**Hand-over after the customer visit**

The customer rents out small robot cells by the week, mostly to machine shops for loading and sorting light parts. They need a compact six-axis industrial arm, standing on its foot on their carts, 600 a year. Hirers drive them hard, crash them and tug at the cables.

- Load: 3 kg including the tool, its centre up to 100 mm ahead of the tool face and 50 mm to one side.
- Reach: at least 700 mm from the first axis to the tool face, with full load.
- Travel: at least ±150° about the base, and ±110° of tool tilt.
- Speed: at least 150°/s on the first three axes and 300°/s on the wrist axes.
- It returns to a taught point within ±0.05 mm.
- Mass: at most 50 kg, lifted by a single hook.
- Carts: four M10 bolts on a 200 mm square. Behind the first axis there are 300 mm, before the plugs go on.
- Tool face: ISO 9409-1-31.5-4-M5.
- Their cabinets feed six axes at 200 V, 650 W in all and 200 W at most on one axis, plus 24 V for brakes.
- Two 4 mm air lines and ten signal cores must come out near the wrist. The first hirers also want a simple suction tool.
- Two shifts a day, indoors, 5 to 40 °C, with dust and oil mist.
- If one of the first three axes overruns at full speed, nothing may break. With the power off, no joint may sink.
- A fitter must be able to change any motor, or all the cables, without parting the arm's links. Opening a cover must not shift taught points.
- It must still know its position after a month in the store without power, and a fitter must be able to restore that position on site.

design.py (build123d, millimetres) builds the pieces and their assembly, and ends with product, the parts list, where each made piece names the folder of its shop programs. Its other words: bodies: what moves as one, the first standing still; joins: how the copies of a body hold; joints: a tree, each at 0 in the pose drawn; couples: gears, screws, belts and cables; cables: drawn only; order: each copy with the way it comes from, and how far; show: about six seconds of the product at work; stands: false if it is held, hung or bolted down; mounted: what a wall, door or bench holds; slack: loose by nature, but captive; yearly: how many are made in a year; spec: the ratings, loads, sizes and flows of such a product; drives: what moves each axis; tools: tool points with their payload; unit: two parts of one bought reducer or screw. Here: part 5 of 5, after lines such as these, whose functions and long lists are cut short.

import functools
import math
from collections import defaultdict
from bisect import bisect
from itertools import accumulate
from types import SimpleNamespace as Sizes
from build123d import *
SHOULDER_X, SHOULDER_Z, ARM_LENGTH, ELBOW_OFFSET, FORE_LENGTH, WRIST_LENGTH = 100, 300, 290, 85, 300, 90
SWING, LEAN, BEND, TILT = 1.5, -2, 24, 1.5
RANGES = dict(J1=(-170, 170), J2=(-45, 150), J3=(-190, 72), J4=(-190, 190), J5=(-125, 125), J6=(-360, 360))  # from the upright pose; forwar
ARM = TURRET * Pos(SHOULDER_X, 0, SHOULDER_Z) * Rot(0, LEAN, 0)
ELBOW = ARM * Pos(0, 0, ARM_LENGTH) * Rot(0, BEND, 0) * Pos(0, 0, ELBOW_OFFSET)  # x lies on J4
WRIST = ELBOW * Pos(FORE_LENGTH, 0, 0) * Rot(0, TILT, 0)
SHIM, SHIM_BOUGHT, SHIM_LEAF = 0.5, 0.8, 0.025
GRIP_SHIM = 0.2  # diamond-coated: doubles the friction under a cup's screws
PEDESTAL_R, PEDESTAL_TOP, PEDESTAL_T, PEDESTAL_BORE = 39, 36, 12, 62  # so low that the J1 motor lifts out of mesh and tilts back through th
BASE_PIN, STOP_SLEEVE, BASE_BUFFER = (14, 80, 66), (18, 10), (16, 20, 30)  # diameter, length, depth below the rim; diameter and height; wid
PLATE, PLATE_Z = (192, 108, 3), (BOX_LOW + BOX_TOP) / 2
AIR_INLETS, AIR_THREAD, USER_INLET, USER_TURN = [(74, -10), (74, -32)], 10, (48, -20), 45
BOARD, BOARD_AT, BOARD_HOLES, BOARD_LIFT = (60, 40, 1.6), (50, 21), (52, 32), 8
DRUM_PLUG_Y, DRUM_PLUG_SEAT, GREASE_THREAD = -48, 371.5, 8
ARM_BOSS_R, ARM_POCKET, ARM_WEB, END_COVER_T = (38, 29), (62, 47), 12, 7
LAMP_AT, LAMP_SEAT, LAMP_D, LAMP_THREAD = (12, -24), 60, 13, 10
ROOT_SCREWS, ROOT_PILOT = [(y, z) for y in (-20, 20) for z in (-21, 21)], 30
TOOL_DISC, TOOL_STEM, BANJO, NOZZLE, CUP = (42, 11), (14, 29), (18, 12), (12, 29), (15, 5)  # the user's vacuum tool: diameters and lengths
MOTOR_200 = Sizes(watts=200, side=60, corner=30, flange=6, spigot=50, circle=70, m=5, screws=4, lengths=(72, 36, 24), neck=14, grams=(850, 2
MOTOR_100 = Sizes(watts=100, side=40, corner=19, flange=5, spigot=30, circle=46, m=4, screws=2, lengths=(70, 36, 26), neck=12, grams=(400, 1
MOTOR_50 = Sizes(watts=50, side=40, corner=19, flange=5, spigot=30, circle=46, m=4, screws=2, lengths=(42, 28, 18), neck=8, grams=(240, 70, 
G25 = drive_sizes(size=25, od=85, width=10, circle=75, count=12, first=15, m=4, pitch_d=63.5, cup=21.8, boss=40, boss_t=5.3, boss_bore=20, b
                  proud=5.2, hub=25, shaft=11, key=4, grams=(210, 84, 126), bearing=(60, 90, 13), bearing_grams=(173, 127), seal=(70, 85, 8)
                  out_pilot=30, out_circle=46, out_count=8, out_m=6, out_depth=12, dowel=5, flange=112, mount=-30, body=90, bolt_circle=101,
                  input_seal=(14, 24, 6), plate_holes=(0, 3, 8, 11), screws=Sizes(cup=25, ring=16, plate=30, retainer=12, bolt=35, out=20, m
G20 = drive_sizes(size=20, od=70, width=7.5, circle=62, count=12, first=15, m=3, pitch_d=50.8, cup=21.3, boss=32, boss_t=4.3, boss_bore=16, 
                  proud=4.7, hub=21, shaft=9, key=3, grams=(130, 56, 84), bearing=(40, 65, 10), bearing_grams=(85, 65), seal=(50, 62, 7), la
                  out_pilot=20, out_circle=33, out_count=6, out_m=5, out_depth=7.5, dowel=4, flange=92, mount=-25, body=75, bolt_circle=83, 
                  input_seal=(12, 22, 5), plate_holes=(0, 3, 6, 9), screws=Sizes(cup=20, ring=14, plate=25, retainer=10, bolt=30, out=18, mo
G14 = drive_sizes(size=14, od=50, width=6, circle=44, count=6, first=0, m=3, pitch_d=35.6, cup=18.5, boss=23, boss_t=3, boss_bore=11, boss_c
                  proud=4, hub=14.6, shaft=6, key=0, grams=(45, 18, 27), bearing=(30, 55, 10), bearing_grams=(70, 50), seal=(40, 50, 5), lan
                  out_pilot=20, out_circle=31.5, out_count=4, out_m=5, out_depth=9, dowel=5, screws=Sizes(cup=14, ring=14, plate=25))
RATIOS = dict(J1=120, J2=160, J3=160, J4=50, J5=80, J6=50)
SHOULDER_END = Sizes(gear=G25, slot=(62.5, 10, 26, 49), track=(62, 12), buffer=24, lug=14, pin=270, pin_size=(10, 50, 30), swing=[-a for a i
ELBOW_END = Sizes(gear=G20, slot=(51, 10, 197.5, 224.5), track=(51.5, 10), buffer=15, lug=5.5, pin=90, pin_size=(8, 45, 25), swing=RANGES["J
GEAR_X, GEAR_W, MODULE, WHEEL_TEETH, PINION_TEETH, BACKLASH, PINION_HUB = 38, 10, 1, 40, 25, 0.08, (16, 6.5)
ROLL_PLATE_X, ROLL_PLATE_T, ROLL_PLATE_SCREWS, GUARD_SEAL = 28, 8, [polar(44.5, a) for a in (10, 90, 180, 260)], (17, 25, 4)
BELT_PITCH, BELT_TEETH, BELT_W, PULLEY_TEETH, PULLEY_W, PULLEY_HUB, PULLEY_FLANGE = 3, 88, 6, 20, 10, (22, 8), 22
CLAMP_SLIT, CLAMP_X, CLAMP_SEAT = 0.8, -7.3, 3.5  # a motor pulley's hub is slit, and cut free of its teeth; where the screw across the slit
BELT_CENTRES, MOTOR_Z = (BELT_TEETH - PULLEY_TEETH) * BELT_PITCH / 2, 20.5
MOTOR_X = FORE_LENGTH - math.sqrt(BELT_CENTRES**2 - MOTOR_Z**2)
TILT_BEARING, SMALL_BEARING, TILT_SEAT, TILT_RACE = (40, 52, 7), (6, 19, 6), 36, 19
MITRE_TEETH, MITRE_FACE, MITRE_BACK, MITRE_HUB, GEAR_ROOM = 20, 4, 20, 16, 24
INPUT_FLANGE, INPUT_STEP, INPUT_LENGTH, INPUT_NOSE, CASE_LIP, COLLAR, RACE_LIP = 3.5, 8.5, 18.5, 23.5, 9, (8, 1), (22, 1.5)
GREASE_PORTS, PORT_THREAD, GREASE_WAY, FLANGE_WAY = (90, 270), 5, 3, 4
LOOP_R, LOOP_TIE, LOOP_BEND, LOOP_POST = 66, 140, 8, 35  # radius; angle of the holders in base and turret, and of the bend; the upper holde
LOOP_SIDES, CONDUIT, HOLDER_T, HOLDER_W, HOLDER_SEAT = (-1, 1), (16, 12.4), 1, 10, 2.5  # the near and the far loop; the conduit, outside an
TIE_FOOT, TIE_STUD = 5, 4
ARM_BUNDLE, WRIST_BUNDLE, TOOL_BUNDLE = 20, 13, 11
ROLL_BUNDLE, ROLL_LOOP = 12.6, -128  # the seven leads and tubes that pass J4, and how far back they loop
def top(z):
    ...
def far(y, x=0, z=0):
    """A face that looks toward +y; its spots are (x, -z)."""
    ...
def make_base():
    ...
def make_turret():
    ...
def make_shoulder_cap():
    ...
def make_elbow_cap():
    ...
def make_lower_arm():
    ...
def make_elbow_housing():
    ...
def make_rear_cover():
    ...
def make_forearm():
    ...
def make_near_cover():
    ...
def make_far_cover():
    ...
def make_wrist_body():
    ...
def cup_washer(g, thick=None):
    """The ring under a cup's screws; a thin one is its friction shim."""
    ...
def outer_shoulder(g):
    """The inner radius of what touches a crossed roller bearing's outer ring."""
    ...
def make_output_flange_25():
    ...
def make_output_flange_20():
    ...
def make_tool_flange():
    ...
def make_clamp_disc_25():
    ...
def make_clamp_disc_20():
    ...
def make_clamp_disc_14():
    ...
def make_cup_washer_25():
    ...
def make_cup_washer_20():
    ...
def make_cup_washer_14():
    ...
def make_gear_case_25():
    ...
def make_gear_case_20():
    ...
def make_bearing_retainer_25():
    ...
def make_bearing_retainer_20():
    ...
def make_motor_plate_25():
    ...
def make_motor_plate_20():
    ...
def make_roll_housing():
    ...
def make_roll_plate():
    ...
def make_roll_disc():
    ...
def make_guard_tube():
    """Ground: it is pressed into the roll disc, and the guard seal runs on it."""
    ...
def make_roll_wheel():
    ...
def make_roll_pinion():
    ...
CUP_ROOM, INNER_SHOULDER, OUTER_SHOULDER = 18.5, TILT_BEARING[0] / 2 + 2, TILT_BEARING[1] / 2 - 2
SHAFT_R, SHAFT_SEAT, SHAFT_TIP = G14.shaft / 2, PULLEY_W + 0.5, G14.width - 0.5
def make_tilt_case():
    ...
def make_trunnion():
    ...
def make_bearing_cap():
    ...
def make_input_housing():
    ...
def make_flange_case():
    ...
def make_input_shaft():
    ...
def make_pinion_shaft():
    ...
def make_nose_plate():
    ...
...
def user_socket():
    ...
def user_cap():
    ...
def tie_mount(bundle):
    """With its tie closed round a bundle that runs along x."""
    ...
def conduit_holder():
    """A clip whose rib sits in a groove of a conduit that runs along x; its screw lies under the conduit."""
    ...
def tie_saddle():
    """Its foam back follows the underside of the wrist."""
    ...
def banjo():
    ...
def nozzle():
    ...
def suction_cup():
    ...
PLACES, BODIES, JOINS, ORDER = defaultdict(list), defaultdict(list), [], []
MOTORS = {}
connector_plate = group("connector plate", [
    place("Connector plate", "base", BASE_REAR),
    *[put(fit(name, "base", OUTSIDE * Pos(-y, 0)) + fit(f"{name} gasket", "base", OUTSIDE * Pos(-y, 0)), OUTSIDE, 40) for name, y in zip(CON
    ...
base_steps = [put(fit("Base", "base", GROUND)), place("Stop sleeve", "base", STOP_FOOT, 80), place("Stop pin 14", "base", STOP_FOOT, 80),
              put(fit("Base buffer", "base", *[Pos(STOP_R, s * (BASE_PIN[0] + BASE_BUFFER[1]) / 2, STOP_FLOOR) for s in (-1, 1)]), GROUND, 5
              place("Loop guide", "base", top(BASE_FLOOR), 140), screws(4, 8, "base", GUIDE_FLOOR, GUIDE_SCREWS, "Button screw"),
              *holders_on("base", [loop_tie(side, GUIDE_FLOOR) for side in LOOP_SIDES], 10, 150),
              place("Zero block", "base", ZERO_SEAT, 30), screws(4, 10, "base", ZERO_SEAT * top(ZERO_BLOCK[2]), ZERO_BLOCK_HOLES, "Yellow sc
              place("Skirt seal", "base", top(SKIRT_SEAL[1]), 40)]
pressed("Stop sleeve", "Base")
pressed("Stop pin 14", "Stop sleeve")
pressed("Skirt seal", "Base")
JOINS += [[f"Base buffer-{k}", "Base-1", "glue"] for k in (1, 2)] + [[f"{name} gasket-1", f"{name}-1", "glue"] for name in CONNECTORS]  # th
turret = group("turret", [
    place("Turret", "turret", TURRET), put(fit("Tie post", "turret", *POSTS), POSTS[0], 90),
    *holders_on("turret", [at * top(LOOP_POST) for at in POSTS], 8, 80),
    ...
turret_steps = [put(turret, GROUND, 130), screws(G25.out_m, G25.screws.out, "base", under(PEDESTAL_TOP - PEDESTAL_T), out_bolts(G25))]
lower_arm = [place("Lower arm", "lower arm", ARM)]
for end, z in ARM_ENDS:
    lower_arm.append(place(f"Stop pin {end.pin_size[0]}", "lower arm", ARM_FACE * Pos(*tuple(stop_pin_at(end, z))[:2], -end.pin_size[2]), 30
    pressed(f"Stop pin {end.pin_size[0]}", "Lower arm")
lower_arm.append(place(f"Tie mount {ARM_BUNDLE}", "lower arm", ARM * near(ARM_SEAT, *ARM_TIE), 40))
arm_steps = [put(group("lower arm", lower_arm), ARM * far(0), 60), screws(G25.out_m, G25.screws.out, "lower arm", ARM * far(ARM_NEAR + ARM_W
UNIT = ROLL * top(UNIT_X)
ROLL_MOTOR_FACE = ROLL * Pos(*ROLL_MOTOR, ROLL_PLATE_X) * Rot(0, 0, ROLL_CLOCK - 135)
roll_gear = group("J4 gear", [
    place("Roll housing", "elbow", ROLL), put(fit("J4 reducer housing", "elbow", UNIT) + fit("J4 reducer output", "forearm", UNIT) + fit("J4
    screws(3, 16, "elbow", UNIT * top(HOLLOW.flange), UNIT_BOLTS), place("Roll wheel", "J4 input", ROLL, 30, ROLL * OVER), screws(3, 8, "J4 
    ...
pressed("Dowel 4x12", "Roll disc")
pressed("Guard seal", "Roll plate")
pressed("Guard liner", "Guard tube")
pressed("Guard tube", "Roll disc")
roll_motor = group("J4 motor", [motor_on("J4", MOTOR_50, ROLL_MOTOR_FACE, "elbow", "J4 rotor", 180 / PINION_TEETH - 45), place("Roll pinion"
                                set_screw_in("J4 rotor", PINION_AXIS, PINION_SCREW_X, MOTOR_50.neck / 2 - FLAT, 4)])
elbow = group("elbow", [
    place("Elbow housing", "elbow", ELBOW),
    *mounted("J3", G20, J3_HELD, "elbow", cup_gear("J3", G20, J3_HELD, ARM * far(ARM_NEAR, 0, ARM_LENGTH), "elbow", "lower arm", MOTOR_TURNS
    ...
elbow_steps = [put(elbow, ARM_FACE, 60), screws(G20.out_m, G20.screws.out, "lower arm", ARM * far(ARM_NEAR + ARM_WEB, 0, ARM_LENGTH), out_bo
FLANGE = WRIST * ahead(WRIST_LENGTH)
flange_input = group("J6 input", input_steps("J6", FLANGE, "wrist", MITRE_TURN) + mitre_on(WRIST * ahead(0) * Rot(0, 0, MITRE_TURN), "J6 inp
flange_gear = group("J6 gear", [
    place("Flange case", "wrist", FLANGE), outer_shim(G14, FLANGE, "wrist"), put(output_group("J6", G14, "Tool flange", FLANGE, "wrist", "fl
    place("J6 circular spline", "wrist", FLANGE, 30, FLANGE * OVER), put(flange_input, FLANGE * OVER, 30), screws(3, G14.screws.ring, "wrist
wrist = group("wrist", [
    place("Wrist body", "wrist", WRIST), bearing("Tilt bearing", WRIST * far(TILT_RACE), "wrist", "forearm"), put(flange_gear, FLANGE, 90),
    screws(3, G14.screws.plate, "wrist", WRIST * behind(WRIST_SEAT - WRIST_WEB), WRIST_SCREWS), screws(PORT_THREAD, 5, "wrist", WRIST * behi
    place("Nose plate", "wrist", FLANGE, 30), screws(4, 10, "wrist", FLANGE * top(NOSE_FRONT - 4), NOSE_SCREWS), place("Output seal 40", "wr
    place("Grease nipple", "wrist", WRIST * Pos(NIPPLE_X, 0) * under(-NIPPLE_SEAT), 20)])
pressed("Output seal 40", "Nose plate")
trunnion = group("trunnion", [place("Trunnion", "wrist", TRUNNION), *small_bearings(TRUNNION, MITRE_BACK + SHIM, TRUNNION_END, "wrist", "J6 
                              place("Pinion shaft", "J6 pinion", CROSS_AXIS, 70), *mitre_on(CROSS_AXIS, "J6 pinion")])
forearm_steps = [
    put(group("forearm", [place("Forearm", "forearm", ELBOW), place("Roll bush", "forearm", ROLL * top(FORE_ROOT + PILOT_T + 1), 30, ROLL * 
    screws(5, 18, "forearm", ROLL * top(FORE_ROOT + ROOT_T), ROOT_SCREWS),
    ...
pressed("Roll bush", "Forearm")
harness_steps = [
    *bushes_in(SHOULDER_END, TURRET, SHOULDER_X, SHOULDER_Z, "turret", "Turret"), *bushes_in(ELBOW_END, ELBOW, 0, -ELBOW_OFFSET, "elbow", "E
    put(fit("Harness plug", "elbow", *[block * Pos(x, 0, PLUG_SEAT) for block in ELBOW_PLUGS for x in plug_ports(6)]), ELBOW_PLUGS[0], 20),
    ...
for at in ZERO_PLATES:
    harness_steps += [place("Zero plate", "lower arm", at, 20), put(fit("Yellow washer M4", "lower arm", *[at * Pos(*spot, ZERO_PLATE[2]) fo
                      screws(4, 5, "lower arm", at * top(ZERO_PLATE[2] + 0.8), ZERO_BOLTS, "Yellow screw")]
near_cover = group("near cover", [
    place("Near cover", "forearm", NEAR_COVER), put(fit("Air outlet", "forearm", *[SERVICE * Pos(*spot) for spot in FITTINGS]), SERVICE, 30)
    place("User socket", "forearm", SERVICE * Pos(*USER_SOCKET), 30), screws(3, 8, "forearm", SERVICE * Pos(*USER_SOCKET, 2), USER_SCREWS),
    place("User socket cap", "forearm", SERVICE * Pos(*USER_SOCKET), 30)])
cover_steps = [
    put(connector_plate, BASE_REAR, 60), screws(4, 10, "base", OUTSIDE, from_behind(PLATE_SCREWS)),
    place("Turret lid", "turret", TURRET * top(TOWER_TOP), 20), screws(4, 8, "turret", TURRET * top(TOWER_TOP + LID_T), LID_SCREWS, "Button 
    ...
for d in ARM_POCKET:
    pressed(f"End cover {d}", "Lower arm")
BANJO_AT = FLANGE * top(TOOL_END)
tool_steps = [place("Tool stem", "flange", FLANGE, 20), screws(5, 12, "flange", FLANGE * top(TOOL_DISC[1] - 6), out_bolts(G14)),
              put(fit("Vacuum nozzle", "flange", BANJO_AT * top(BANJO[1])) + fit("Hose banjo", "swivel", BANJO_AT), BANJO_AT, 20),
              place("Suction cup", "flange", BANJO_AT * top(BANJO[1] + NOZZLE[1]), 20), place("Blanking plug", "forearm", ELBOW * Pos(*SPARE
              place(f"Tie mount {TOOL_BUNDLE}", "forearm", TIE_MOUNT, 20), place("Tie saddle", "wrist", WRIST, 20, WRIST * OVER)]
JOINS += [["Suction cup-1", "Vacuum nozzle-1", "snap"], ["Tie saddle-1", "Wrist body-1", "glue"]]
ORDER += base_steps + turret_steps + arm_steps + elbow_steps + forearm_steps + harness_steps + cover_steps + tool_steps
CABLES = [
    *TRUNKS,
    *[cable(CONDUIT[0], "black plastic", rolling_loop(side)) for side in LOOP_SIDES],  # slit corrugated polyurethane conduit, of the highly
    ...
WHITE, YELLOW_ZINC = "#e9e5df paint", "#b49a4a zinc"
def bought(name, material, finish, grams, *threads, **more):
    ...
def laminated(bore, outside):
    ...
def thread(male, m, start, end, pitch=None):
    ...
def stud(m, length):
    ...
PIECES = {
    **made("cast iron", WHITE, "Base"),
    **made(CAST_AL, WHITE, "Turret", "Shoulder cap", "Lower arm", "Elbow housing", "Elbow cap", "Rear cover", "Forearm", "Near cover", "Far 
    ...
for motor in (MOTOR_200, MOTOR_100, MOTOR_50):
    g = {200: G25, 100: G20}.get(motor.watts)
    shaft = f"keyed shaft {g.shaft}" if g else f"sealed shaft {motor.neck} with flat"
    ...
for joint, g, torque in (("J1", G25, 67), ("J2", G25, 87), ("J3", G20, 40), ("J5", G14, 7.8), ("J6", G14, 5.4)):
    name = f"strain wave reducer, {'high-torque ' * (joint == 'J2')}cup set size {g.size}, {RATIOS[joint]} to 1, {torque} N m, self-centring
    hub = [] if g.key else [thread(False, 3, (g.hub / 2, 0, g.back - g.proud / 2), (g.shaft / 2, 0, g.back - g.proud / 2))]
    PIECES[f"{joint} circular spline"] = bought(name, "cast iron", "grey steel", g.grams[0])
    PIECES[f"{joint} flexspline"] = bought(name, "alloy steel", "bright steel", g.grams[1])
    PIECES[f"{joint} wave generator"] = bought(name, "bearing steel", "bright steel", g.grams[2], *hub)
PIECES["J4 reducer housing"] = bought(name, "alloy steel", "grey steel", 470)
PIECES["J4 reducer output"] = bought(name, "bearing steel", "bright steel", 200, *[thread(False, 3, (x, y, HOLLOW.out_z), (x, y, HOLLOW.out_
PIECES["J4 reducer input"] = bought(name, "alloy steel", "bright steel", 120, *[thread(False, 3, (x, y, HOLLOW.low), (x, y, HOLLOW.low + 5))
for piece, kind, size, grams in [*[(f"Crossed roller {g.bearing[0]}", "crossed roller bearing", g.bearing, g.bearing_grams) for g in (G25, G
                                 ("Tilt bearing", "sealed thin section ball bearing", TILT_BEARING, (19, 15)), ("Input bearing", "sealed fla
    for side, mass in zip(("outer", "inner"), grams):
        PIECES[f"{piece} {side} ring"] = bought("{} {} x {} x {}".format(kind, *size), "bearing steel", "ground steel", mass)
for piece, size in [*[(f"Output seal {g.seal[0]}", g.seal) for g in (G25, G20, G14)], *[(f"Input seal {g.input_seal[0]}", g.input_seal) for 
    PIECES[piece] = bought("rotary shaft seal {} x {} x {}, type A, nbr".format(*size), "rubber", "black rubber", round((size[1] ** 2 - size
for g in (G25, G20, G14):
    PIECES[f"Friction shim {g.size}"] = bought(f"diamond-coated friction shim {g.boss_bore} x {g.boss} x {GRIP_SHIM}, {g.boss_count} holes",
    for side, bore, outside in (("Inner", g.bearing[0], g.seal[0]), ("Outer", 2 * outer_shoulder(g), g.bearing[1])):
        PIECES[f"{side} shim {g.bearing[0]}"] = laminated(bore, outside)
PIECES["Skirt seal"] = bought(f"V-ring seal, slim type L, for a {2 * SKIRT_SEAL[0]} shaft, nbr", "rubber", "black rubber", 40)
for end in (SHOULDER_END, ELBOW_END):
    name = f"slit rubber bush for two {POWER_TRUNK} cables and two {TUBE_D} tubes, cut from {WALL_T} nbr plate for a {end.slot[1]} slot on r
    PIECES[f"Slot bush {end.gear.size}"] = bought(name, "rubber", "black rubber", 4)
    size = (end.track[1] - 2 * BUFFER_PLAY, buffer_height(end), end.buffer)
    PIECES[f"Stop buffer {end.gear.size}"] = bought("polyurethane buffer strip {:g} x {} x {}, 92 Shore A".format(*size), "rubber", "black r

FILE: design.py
for d in (TOOL_BUNDLE, WRIST_BUNDLE, ARM_BUNDLE):
    PIECES[f"Tie mount {d}"] = bought(f"screw-in cable tie mount M4 with tie, closed on {d}", "PA6", "white plastic", 1, stud(4, TIE_STUD))
for d, length, _ in (BASE_PIN, SHOULDER_END.pin_size, ELBOW_END.pin_size):
    PIECES[f"Stop pin {d}"] = bought(f"hardened dowel pin {d} m6 x {length}, steel, ISO 8734", "hardened steel", "ground steel", round(d * d * length / 162, 1))
# the cap screws are class 12.9, and every screw goes in with thread locker; the faces round a grease room and under a cover get liquid sealant
for piece in PLACES:
    kind, _, size = piece.rpartition(" ")
    if standard := {"Screw": "ISO4762", "Yellow screw": "ISO4762", "White screw": "ISO4762", "Button screw": "ISO7380", "Set screw": "ISO4026", "Dowel": "ISO2338", "Yellow washer": "ISO7089"}.get(kind):
        PIECES[piece] = {"bought": f"{standard} {size}", "finish": {"Yellow": YELLOW_ZINC, "White": WHITE}.get(kind.split()[0], "zinc steel")}
POWER_INLET, SIGNAL_INLET = (f"heavy-duty rectangular connector, bulkhead housing 10 B size, 42 {contacts} and earth, 10 A 250 V, with coding pins" for contacts in ("pins", "sockets"))
COUPLER = "feed-through connector, 3 ways of up to 10 poles, 3 A 250 V: a block and 6 keyed latching crimp plugs"
SWIVEL = "rotary union for vacuum, sealed, 0.01 N m to turn: a ring with two ports for 4 mm tube on a hollow M8 stem with nozzle"
PIECES |= {
    "Stop sleeve": bought("polyurethane buffer sleeve 14 x 18 x 10", "rubber", "black rubber", 1),
    "Base buffer": bought("polyurethane buffer block 16 x 20 x 30, 92 Shore A", "rubber", "black rubber", 12),
    "Tilt shim": laminated(2 * OUTER_SHOULDER, TILT_BEARING[1]),
    "End washer M4": bought("shaft end washer 4.3 x 16 x 1.5", "steel", "zinc steel", 2),
    "End washer M3": bought("shaft end washer 3.2 x 13 x 1.5", "steel", "zinc steel", 1.5),
    "Gear shim": bought("shim ring 6 x 8 x 0.5, brass", "brass", "brass", 0.1),
    "Mitre gear": bought("mitre bevel gear, module 1, 20 teeth, bore 6, hardened", "steel", "blackened steel", 16, thread(False, 3, (MITRE_HUB / 2, 0, MITRE_SCREW_Z), (SHAFT_R, 0, MITRE_SCREW_Z))),
    "Motor pulley": bought("timing pulley HTD 3M, 20 teeth, 6 mm belt, slit clamping hub, bore 8", "aluminium", "aluminium", 12,
                           thread(False, 3, (PULLEY_HUB[0] / 2, 0, CLAMP_Z), (MOTOR_50.neck / 2, 0, CLAMP_Z)), thread(False, 3, (CLAMP_X, -CLAMP_SLIT / 2, CLAMP_Z), (CLAMP_X, -8, CLAMP_Z))),

    "Driven pulley": bought("timing pulley HTD 3M, 20 teeth, 6 mm belt, bore 6", "aluminium", "aluminium", 7,
                            thread(False, 3, (PULLEY_R - BELT_LAND, 0, DRIVEN_SCREW_Z), (SHAFT_R, 0, DRIVEN_SCREW_Z))),
    "Timing belt": bought("timing belt round-tooth 3 mm, 6 wide, endless, 264 long, 88 teeth", "rubber", "black rubber", 4, flexible=True),
    **{f"End cover {d}": bought(f"rubber-coated end cover {d} x {END_COVER_T}", "rubber", WHITE, round(d * d / 130)) for d in ARM_POCKET},
    "Eye bolt": bought("eye bolt DIN580 M8, 140 kg, steel C15E, zinc-plated", "steel", YELLOW_ZINC, 55, stud(8, 13)),
    "Servo lamp": bought("LED pilot lamp 24 V 0.4 W, M10", "PC", "#dcdcd2 plastic", 6, stud(LAMP_THREAD, 14)),
    **{piece: bought("push-in bulkhead fitting M10 for 4 mm tube", "brass", finish, 18, stud(AIR_THREAD, 10)) for piece, finish in (("Air fitting", "nickel"), ("Air outlet", WHITE))},
    "Lock nut": bought("thin lock nut M10 for bulkhead fitting", "brass", "nickel", 5, thread(False, AIR_THREAD, (0, 0, 0), (0, 0, 5))),
    "Guard liner": bought("cable bush, flanged PTFE sleeve 15 x 14 x 86", "PTFE", "white plastic", 4),
    "Grease port": bought("grease bulkhead M8 with socket plug", "steel", WHITE, 25, stud(GREASE_THREAD, 12)),
    "Drum grease port": bought("flat grease bulkhead M8 with socket plug", "steel", WHITE, 8, stud(GREASE_THREAD, 12)),
    "Grease nipple": bought("grease nipple M5 with cap", "steel", WHITE, 3, stud(PORT_THREAD, 4)),
    "Grease union": bought("push-in fitting M5 for 4 mm tube", "brass", "nickel", 3, stud(PORT_THREAD, 4)),
    "Grease plug": bought("screw plug M5 with sealing ring", "steel", "zinc steel", 2, stud(PORT_THREAD, 4)),
    "Blanking plug": bought("screw plug M5 with sealing ring", "steel", WHITE, 2, stud(PORT_THREAD, 4)),
    "Standoff": bought("hexagon standoff M3 x 8, male and female", "brass", "nickel", 2, stud(3, PLATE[2]), thread(False, 3, (0, 0, BOARD_LIFT), (0, 0, BOARD_LIFT - 6))),
    "Power connector": bought(POWER_INLET, "zinc", "grey steel", 150),
    "Power connector gasket": bought(POWER_INLET, "rubber", "black rubber", 5),
    "Signal connector": bought(SIGNAL_INLET, "zinc", "grey steel", 150),
    "Signal connector gasket": bought(SIGNAL_INLET, "rubber", "black rubber", 5),
    "Battery pack": bought("lithium thionyl battery pack 3.6 V 1.7 Ah, not rechargeable, in holder with lead", "ABS", "#30508c plastic", 22),
    "Earth terminal": bought("ring terminal M4, 1.5 mm2", "brass", "tin", 1),
    "Plug block 6": bought(COUPLER, "PA6", "#f0ead8 plastic", 20),
    "Harness plug": bought(COUPLER, "PA6", "#f0ead8 plastic", 2),
    "User socket": bought("circular connector, 10 poles, flanged, with dust cap", "aluminium", "nickel", 22),
    "User socket cap": bought("circular connector, 10 poles, flanged, with dust cap", "PVC", "black plastic", 12),
    "Tie post": bought(f"hexagon standoff M4 x {LOOP_POST}, male and female", "steel", "zinc steel", 14, stud(4, 6), thread(False, 4, (0, 0, LOOP_POST), (0, 0, LOOP_POST - 6))),
    "Conduit holder": bought(f"snap-in holder with a locating rib for {CONDUIT[0]} corrugated conduit, M4", "PA6", "black plastic", 2),
    "Tie saddle": bought("self-adhesive cable tie saddle 8 x 10", "PA6", "white plastic", 0.3),
    "Roll bush": bought(f"slit rubber cable grommet for a {ROLL_BUNDLE} bundle in a {ROOT_PILOT} bore", "rubber", "black rubber", 4),
    "Hose banjo": bought(SWIVEL, "PBT", "#4a4640 plastic", 6),
    "Vacuum nozzle": bought(SWIVEL, "stainless steel", "stainless steel", 29, thread(True, 8, (0, 0, -BANJO[1]), (0, 0, -BANJO[1] - 9))),
    "Suction cup": bought("flat vacuum cup 15, NBR", "rubber", "black rubber", 1),
}


def hinge(name, on, moves, frame, drawn=0):
    """A hinge about the z of a place; a main axis has its range, less the angle at which it is drawn."""
    span = {"range": [end - drawn for end in RANGES[name]]} if name in RANGES else {}
    return {"name": name, "type": "hinge", "on": on, "moves": moves, "at": list(frame.position), "axis": list(Plane(frame).z_dir), **span}


def reducer(joint, follows, sign):
    return {"follows": follows, "drive": joint, "ratio": sign * RATIOS[joint], "between": [f"{joint} wave generator-1", f"{joint} flexspline-1"], "unit": True}


def drive(joint, rated, peak, speed, **more):
    return {"joint": joint, "by": MOTORS[joint].by, "rated": rated, "peak": peak, "speed": speed, "brake": True, **more}


def copies(piece, shape):
    return [at * shape for at in PLACES[piece]]


if __name__ == "__main__":
    assembly = Compound(children=[
        *copies("Base", make_base()),  # Base
        *copies("Turret", make_turret()),  # Turret
        *copies("Shoulder cap", make_shoulder_cap()),  # Shoulder cap
        *copies("Lower arm", make_lower_arm()),  # Lower arm
        *copies("Elbow housing", make_elbow_housing()),  # Elbow housing
        *copies("Elbow cap", make_elbow_cap()),  # Elbow cap
        *copies("Rear cover", make_rear_cover()),  # Rear cover
        *copies("Forearm", make_forearm()),  # Forearm
        *copies("Near cover", make_near_cover()),  # Near cover
        *copies("Far cover", make_far_cover()),  # Far cover
        *copies("Wrist body", make_wrist_body()),  # Wrist body
        *copies("Turret lid", make_turret_lid()),  # Turret lid
        *copies("Arm cover", make_arm_cover()),  # Arm cover
        *copies("Zero plate", make_zero_plate()),  # Zero plate
        *copies("Drum plate", make_drum_plate()),  # Drum plate
        *copies("Roll housing", make_roll_housing()),  # Roll housing
        *copies("Motor plate 25", make_motor_plate_25()),  # Motor plate 25
        *copies("Motor plate 20", make_motor_plate_20()),  # Motor plate 20
        *copies("Roll plate", make_roll_plate()),  # Roll plate
        *copies("Input housing", make_input_housing()),  # Input housing
        *copies("Flange case", make_flange_case()),  # Flange case
        *copies("Tool stem", make_tool_stem()),  # Tool stem
        *copies("Nose plate", make_nose_plate()),  # Nose plate
        *copies("Gear case 20", make_gear_case_20()),  # Gear case 20
        *copies("Bearing retainer 20", make_bearing_retainer_20()),  # Bearing retainer 20
        *copies("Roll disc", make_roll_disc()),  # Roll disc
        *copies("Tilt case", make_tilt_case()),  # Tilt case
        *copies("Trunnion", make_trunnion()),  # Trunnion
        *copies("Output flange 25", make_output_flange_25()),  # Output flange 25
        *copies("Output flange 20", make_output_flange_20()),  # Output flange 20
        *copies("Gear case 25", make_gear_case_25()),  # Gear case 25
        *copies("Bearing retainer 25", make_bearing_retainer_25()),  # Bearing retainer 25
        *copies("Tool flange", make_tool_flange()),  # Tool flange
        *copies("Clamp disc 25", make_clamp_disc_25()),  # Clamp disc 25
        *copies("Clamp disc 20", make_clamp_disc_20()),  # Clamp disc 20
        *copies("Clamp disc 14", make_clamp_disc_14()),  # Clamp disc 14
        *copies("Roll wheel", make_roll_wheel()),  # Roll wheel
        *copies("Roll pinion", make_roll_pinion()),  # Roll pinion
        *copies("Input shaft", make_input_shaft()),  # Input shaft
        *copies("Pinion shaft", make_pinion_shaft()),  # Pinion shaft
        *copies("Cup washer 25", make_cup_washer_25()),  # Cup washer 25
        *copies("Cup washer 20", make_cup_washer_20()),  # Cup washer 20
        *copies("Cup washer 14", make_cup_washer_14()),  # Cup washer 14
        *copies("Bearing cap", make_bearing_cap()),  # Bearing cap
        *copies("Motor slide", make_motor_slide()),  # Motor slide
        *copies("Connector plate", make_connector_plate()),  # Connector plate
        *copies("Zero block", make_zero_block()),  # Zero block
        *copies("Guard tube", make_guard_tube()),  # Guard tube
        *copies("Battery board", make_battery_board()),  # Battery board
        *copies("Loop guide", make_loop_guide()),  # Loop guide
        *copies("Motor 200 W stator", motor_stator(MOTOR_200)),  # Motor 200 W stator
        *copies("Motor 200 W rotor", motor_rotor(MOTOR_200, G25)),  # Motor 200 W rotor
        *copies("Motor 200 W brake", motor_brake(MOTOR_200)),  # Motor 200 W brake
        *copies("Motor 200 W encoder", motor_encoder(MOTOR_200)),  # Motor 200 W encoder
        *copies("Motor 100 W stator", motor_stator(MOTOR_100)),  # Motor 100 W stator
        *copies("Motor 100 W rotor", motor_rotor(MOTOR_100, G20)),  # Motor 100 W rotor
        *copies("Motor 100 W brake", motor_brake(MOTOR_100)),  # Motor 100 W brake
        *copies("Motor 100 W encoder", motor_encoder(MOTOR_100)),  # Motor 100 W encoder
        *copies("Motor 50 W stator", motor_stator(MOTOR_50)),  # Motor 50 W stator
        *copies("Motor 50 W rotor", motor_rotor(MOTOR_50)),  # Motor 50 W rotor
        *copies("Motor 50 W brake", motor_brake(MOTOR_50)),  # Motor 50 W brake
        *copies("Motor 50 W encoder", motor_encoder(MOTOR_50)),  # Motor 50 W encoder
        *copies("J1 circular spline", circular_spline(G25)),  # J1 circular spline
        *copies("J1 flexspline", flexspline(G25)),  # J1 flexspline
        *copies("J1 wave generator", wave_generator(G25)),  # J1 wave generator
        *copies("J2 circular spline", circular_spline(G25)),  # J2 circular spline
        *copies("J2 flexspline", flexspline(G25)),  # J2 flexspline
        *copies("J2 wave generator", wave_generator(G25)),  # J2 wave generator
        *copies("J3 circular spline", circular_spline(G20)),  # J3 circular spline
        *copies("J3 flexspline", flexspline(G20)),  # J3 flexspline
        *copies("J3 wave generator", wave_generator(G20)),  # J3 wave generator
        *copies("J5 circular spline", circular_spline(G14)),  # J5 circular spline
        *copies("J5 flexspline", flexspline(G14)),  # J5 flexspline
        *copies("J5 wave generator", wave_generator(G14)),  # J5 wave generator
        *copies("J6 circular spline", circular_spline(G14)),  # J6 circular spline
        *copies("J6 flexspline", flexspline(G14)),  # J6 flexspline
        *copies("J6 wave generator", wave_generator(G14)),  # J6 wave generator
        *copies("J4 reducer housing", hollow_housing()),  # J4 reducer housing
        *copies("J4 reducer output", hollow_output()),  # J4 reducer output
        *copies("J4 reducer input", hollow_input()),  # J4 reducer input
        *copies("Crossed roller 60 outer ring", outer_ring(G25.bearing)),  # Crossed roller 60 outer ring
        *copies("Crossed roller 60 inner ring", inner_ring(G25.bearing)),  # Crossed roller 60 inner ring
        *copies("Crossed roller 40 outer ring", outer_ring(G20.bearing)),  # Crossed roller 40 outer ring
        *copies("Crossed roller 40 inner ring", inner_ring(G20.bearing)),  # Crossed roller 40 inner ring
        *copies("Crossed roller 30 outer ring", outer_ring(G14.bearing)),  # Crossed roller 30 outer ring
        *copies("Crossed roller 30 inner ring", inner_ring(G14.bearing)),  # Crossed roller 30 inner ring
        *copies("Tilt bearing outer ring", outer_ring(TILT_BEARING)),  # Tilt bearing outer ring
        *copies("Tilt bearing inner ring", inner_ring(TILT_BEARING)),  # Tilt bearing inner ring
        *copies("Input bearing outer ring", outer_ring(SMALL_BEARING, RACE_LIP)),  # Input bearing outer ring
        *copies("Input bearing inner ring", inner_ring(SMALL_BEARING)),  # Input bearing inner ring
        *copies("Output seal 70", lip_seal(G25.seal)),  # Output seal 70
        *copies("Output seal 50", lip_seal(G20.seal)),  # Output seal 50
        *copies("Output seal 40", lip_seal(G14.seal)),  # Output seal 40
        *copies("Input seal 14", lip_seal(G25.input_seal)),  # Input seal 14
        *copies("Input seal 12", lip_seal(G20.input_seal)),  # Input seal 12
        *copies("Guard seal", lip_seal(GUARD_SEAL)),  # Guard seal
        *copies("Skirt seal", skirt_seal()),  # Skirt seal
        *copies("Friction shim 25", cup_washer(G25, GRIP_SHIM)),  # Friction shim 25
        *copies("Inner shim 60", peeled_shim(G25.bearing[0], G25.seal[0])),  # Inner shim 60
        *copies("Outer shim 60", peeled_shim(2 * outer_shoulder(G25), G25.bearing[1])),  # Outer shim 60
        *copies("Friction shim 20", cup_washer(G20, GRIP_SHIM)),  # Friction shim 20
        *copies("Inner shim 40", peeled_shim(G20.bearing[0], G20.seal[0])),  # Inner shim 40
        *copies("Outer shim 40", peeled_shim(2 * outer_shoulder(G20), G20.bearing[1])),  # Outer shim 40
        *copies("Friction shim 14", cup_washer(G14, GRIP_SHIM)),  # Friction shim 14
        *copies("Inner shim 30", peeled_shim(G14.bearing[0], G14.seal[0])),  # Inner shim 30
        *copies("Outer shim 30", peeled_shim(2 * outer_shoulder(G14), G14.bearing[1])),  # Outer shim 30
        *copies("Slot bush 25", slot_bush(SHOULDER_END)),  # Slot bush 25
        *copies("Slot bush 20", slot_bush(ELBOW_END)),  # Slot bush 20
        *copies("Conduit holder", conduit_holder()),  # Conduit holder
        *copies("Tie mount 13", tie_mount(WRIST_BUNDLE)),  # Tie mount 13
        *copies("Tie mount 20", tie_mount(ARM_BUNDLE)),  # Tie mount 20
        *copies("Tie mount 11", tie_mount(TOOL_BUNDLE)),  # Tie mount 11
        *copies("Stop pin 14", dowel(*BASE_PIN[:2])),  # Stop pin 14
        *copies("Stop pin 10", dowel(*SHOULDER_END.pin_size[:2])),  # Stop pin 10
        *copies("Stop pin 8", dowel(*ELBOW_END.pin_size[:2])),  # Stop pin 8
        *copies("Button screw M3x6", button_screw(3, 6)),  # Button screw M3x6
        *copies("Button screw M4x8", button_screw(4, 8)),  # Button screw M4x8
        *copies("Button screw M4x10", button_screw(4, 10)),  # Button screw M4x10
        *copies("Screw M3x6", cap_screw(3, 6)),  # Screw M3x6
        *copies("Screw M3x8", cap_screw(3, 8)),  # Screw M3x8
        *copies("Screw M3x10", cap_screw(3, 10)),  # Screw M3x10
        *copies("Screw M3x14", cap_screw(3, 14)),  # Screw M3x14
        *copies("Screw M3x16", cap_screw(3, 16)),  # Screw M3x16
        *copies("Screw M3x25", cap_screw(3, 25)),  # Screw M3x25
        *copies("Screw M4x6", cap_screw(4, 6)),  # Screw M4x6
        *copies("Screw M4x8", cap_screw(4, 8)),  # Screw M4x8
        *copies("Screw M4x10", cap_screw(4, 10)),  # Screw M4x10
        *copies("Screw M4x12", cap_screw(4, 12)),  # Screw M4x12
        *copies("Screw M4x14", cap_screw(4, 14)),  # Screw M4x14
        *copies("Screw M4x16", cap_screw(4, 16)),  # Screw M4x16
        *copies("Screw M4x30", cap_screw(4, 30)),  # Screw M4x30
        *copies("Screw M5x12", cap_screw(5, 12)),  # Screw M5x12
        *copies("Screw M5x14", cap_screw(5, 14)),  # Screw M5x14
        *copies("Screw M5x18", cap_screw(5, 18)),  # Screw M5x18
        *copies("Screw M5x20", cap_screw(5, 20)),  # Screw M5x20
        *copies("Screw M5x35", cap_screw(5, 35)),  # Screw M5x35
        *copies("Screw M6x20", cap_screw(6, 20)),  # Screw M6x20
        *copies("Screw M6x25", cap_screw(6, 25)),  # Screw M6x25
        *copies("Set screw M3x4", set_screw(3, 4)),  # Set screw M3x4
        *copies("Set screw M3x5", set_screw(3, 5)),  # Set screw M3x5
        *copies("Set screw M4x4", set_screw(4, 4)),  # Set screw M4x4
        *copies("Set screw M5x5", set_screw(5, 5)),  # Set screw M5x5
        *copies("Set screw M8x8", set_screw(8, 8)),  # Set screw M8x8
        *copies("White screw M4x10", cap_screw(4, 10)),  # White screw M4x10
        *copies("White screw M4x12", cap_screw(4, 12)),  # White screw M4x12
        *copies("White screw M4x14", cap_screw(4, 14)),  # White screw M4x14
        *copies("White screw M5x10", cap_screw(5, 10)),  # White screw M5x10
        *copies("Yellow screw M3x6", cap_screw(3, 6)),  # Yellow screw M3x6
        *copies("Yellow screw M4x5", cap_screw(4, 5)),  # Yellow screw M4x5
        *copies("Yellow screw M4x10", cap_screw(4, 10)),  # Yellow screw M4x10
        *copies("Dowel 5x12", dowel(5, 12)),  # Dowel 5x12
        *copies("Yellow washer M4", ring(4.3, 9, 0.8)),  # Yellow washer M4
        *copies("Dowel 4x12", dowel(4, 12)),  # Dowel 4x12
        *copies("Stop sleeve", ring(BASE_PIN[0], *STOP_SLEEVE)),  # Stop sleeve
        *copies("Base buffer", base_buffer()),  # Base buffer
        *copies("Stop buffer 25", track_buffer(SHOULDER_END)),  # Stop buffer 25
        *copies("Stop buffer 20", track_buffer(ELBOW_END)),  # Stop buffer 20
        *copies("Tilt shim", peeled_shim(2 * OUTER_SHOULDER, TILT_BEARING[1])),  # Tilt shim
        *copies("End washer M4", ring(4.3, 16, 1.5)),  # End washer M4
        *copies("End washer M3", ring(3.2, 13, 1.5)),  # End washer M3
        *copies("Gear shim", ring(G14.shaft, COLLAR[0], SHIM)),  # Gear shim
        *copies("Mitre gear", mitre_gear()),  # Mitre gear
        *copies("Motor pulley", pulley(PULLEY_HUB, MOTOR_50.neck)),  # Motor pulley
        *copies("Driven pulley", pulley(COLLAR, G14.shaft)),  # Driven pulley
        *copies("Timing belt", timing_belt()),  # Timing belt
        *copies("End cover 62", end_cover(ARM_POCKET[0])),  # End cover 62
        *copies("End cover 47", end_cover(ARM_POCKET[1])),  # End cover 47
        *copies("Eye bolt", eye_bolt()),  # Eye bolt
        *copies("Servo lamp", pilot_lamp()),  # Servo lamp
        *copies("Air fitting", air_fitting()),  # Air fitting
        *copies("Air outlet", air_fitting()),  # Air outlet
        *copies("Lock nut", hex_nut(AIR_THREAD, 16, 5)),  # Lock nut
        *copies("Guard liner", guard_liner()),  # Guard liner
        *copies("Grease port", hex_fitting(GREASE_THREAD, 12, 19, 6, (13, 3), 4)),  # Grease port
        *copies("Drum grease port", hex_fitting(GREASE_THREAD, 12, 13, 2.5, (10, 1.5), 4)),  # Drum grease port
        *copies("Grease nipple", hex_fitting(PORT_THREAD, 4, 10, 4, (9, 3), 1.5)),  # Grease nipple
        *copies("Grease union", hex_fitting(PORT_THREAD, 4, 7, 4, (6.5, 8), 2.5)),  # Grease union
        *copies("Grease plug", screw_plug()),  # Grease plug
        *copies("Blanking plug", screw_plug()),  # Blanking plug
        *copies("Standoff", standoff(3, BOARD_LIFT, PLATE[2])),  # Standoff
        *copies("Power connector", bulkhead_housing(1)),  # Power connector
        *copies("Power connector gasket", bulkhead_gasket()),  # Power connector gasket
        *copies("Signal connector", bulkhead_housing(-1)),  # Signal connector
        *copies("Signal connector gasket", bulkhead_gasket()),  # Signal connector gasket
        *copies("Battery pack", battery_pack()),  # Battery pack
        *copies("Earth terminal", ring_terminal()),  # Earth terminal
        *copies("Plug block 6", plug_block(6)),  # Plug block 6
        *copies("Harness plug", harness_plug()),  # Harness plug
        *copies("User socket", user_socket()),  # User socket
        *copies("User socket cap", user_cap()),  # User socket cap
        *copies("Tie post", standoff(4, LOOP_POST, 6)),  # Tie post
        *copies("Tie saddle", tie_saddle()),  # Tie saddle
        *copies("Roll bush", cable_bush(ROLL_BUNDLE, ROOT_PILOT, 6)),  # Roll bush
        *copies("Hose banjo", banjo()),  # Hose banjo
        *copies("Vacuum nozzle", nozzle()),  # Vacuum nozzle
        *copies("Suction cup", suction_cup()),  # Suction cup
    ])

J2_AXIS, J3_AXIS, J5_AXIS, BELT_AXES = ARM * far(0), ARM * far(0, 0, ARM_LENGTH), WRIST * far(0), [ELBOW * far(0, MOTOR_X, z) for z in (MOTOR_Z, -MOTOR_Z)]
product = {
    "name": "Compact six-axis robot arm, 3 kg",
    "yearly": 600,

    "pieces": PIECES,
    "bodies": {"base": BODIES["base"], **BODIES},
    "joins": JOINS,
    # the ranges are the controller's limits; J1, J2 and J3 meet their buffers 1 degree further on, and J5 the fork; J4 and J6 have no stop
    "joints": [
        hinge("J1", "base", "turret", top(PEDESTAL_TOP), SWING),
        hinge("J2", "turret", "lower arm", J2_AXIS, LEAN),
        hinge("J3", "lower arm", "elbow", J3_AXIS, BEND),
        hinge("J4", "elbow", "forearm", UNIT),
        hinge("J5", "forearm", "wrist", J5_AXIS, TILT),
        hinge("J6", "wrist", "flange", FLANGE),
        hinge("swivel", "flange", "swivel", BANJO_AT) | {"slack": True},  # the tubes hold its ring still while J6 turns
        hinge("J1 rotor", "turret", "J1 rotor", top(PEDESTAL_TOP)),
        hinge("J2 rotor", "turret", "J2 rotor", J2_AXIS),
        hinge("J3 rotor", "elbow", "J3 rotor", J3_AXIS),
        hinge("J4 input", "elbow", "J4 input", UNIT),
        hinge("J4 rotor", "elbow", "J4 rotor", ROLL_MOTOR_FACE),
        hinge("J5 input", "forearm", "J5 input", J5_AXIS),
        hinge("J5 rotor", "forearm", "J5 rotor", BELT_AXES[0]),
        hinge("J6 input", "wrist", "J6 input", FLANGE),
        hinge("J6 pinion", "wrist", "J6 pinion", J5_AXIS),
        hinge("J6 rotor", "forearm", "J6 rotor", BELT_AXES[1]),
    ],
    "couples": [
        reducer("J1", "J1 rotor", 1), reducer("J2", "J2 rotor", -1), reducer("J3", "J3 rotor", 1), reducer("J5", "J5 input", -1), reducer("J6", "J6 input", -1),
        {"follows": "J4 input", "drive": "J4", "ratio": -RATIOS["J4"], "between": ["J4 reducer input-1", "J4 reducer output-1"], "unit": True},
        {"follows": "J4 rotor", "drive": "J4 input", "ratio": -WHEEL_TEETH / PINION_TEETH, "between": ["Roll pinion-1", "Roll wheel-1"]},
        {"follows": "J6 pinion", "drive": "J6 input", "ratio": 1, "between": ["Mitre gear-2", "Mitre gear-1"]},
        {"follows": "J5 rotor", "drive": "J5 input", "between": ["Motor pulley-1", "Driven pulley-1"], "belt": "Timing belt-1"},
        {"follows": "J6 rotor", "drive": "J6 pinion", "between": ["Motor pulley-2", "Driven pulley-2"], "belt": "Timing belt-2"},
    ],
    # motor torque x ratio x the gearing's efficiency (65 to 70 %), or the reducer's own limit where that is less
    "drives": [drive("J1", 53, 157, 210), drive("J2", 71, 200, 180), drive("J3", 33, 92, 225), drive("J4", 8, 25, 375), drive("J5", 7.8, 23, 375), drive("J6", 5.3, 15, 500, **{"with": "J5"})],
    "tools": [{"on": "Tool flange-1", "at": list(FLANGE.position), "payload_kg": 3}],
    "cables": CABLES,
    "order": ORDER,
    "show": [{"move": {"J1": -55, "J2": 42, "J3": -8, "J5": 33}, "seconds": 1.3}, {"move": {"J2": 55, "J3": -8, "J5": 20}, "seconds": 0.6},
             {"move": {"J1": 0, "J2": 10, "J3": -45, "J4": 100, "J5": -65, "J6": 180, "swivel": -180}, "seconds": 1.3},
             {"move": {"J1": 70, "J2": 50, "J3": -15, "J4": 0, "J5": 32, "J6": -90, "swivel": 90}, "seconds": 1.5},
             {"move": {"J2": 60, "J3": -15, "J5": 22}, "seconds": 0.5}, {"move": {"J1": 0, "J2": 0, "J3": 0, "J5": 0, "J6": 0, "swivel": 0}, "seconds": 1.2}],
    "stands": False,
    "mounted": ["Base-1"],
    "spec": {"grams": 45000, "volts": 200, "watts": 650, "mates": [["Tool flange-1", "PCD 31.5"], ["Base-1", "holes 200"]],
             # the payload at 2 g on top of its weight; the whole arm on its lifting eye
             "loads": [{"on": "Tool flange-1", "newtons": 90, "way": [0, 0, -1], "at": list(FLANGE.position)}, {"on": "Eye bolt-1", "newtons": 450, "way": [0, 0, 1]}]},
}
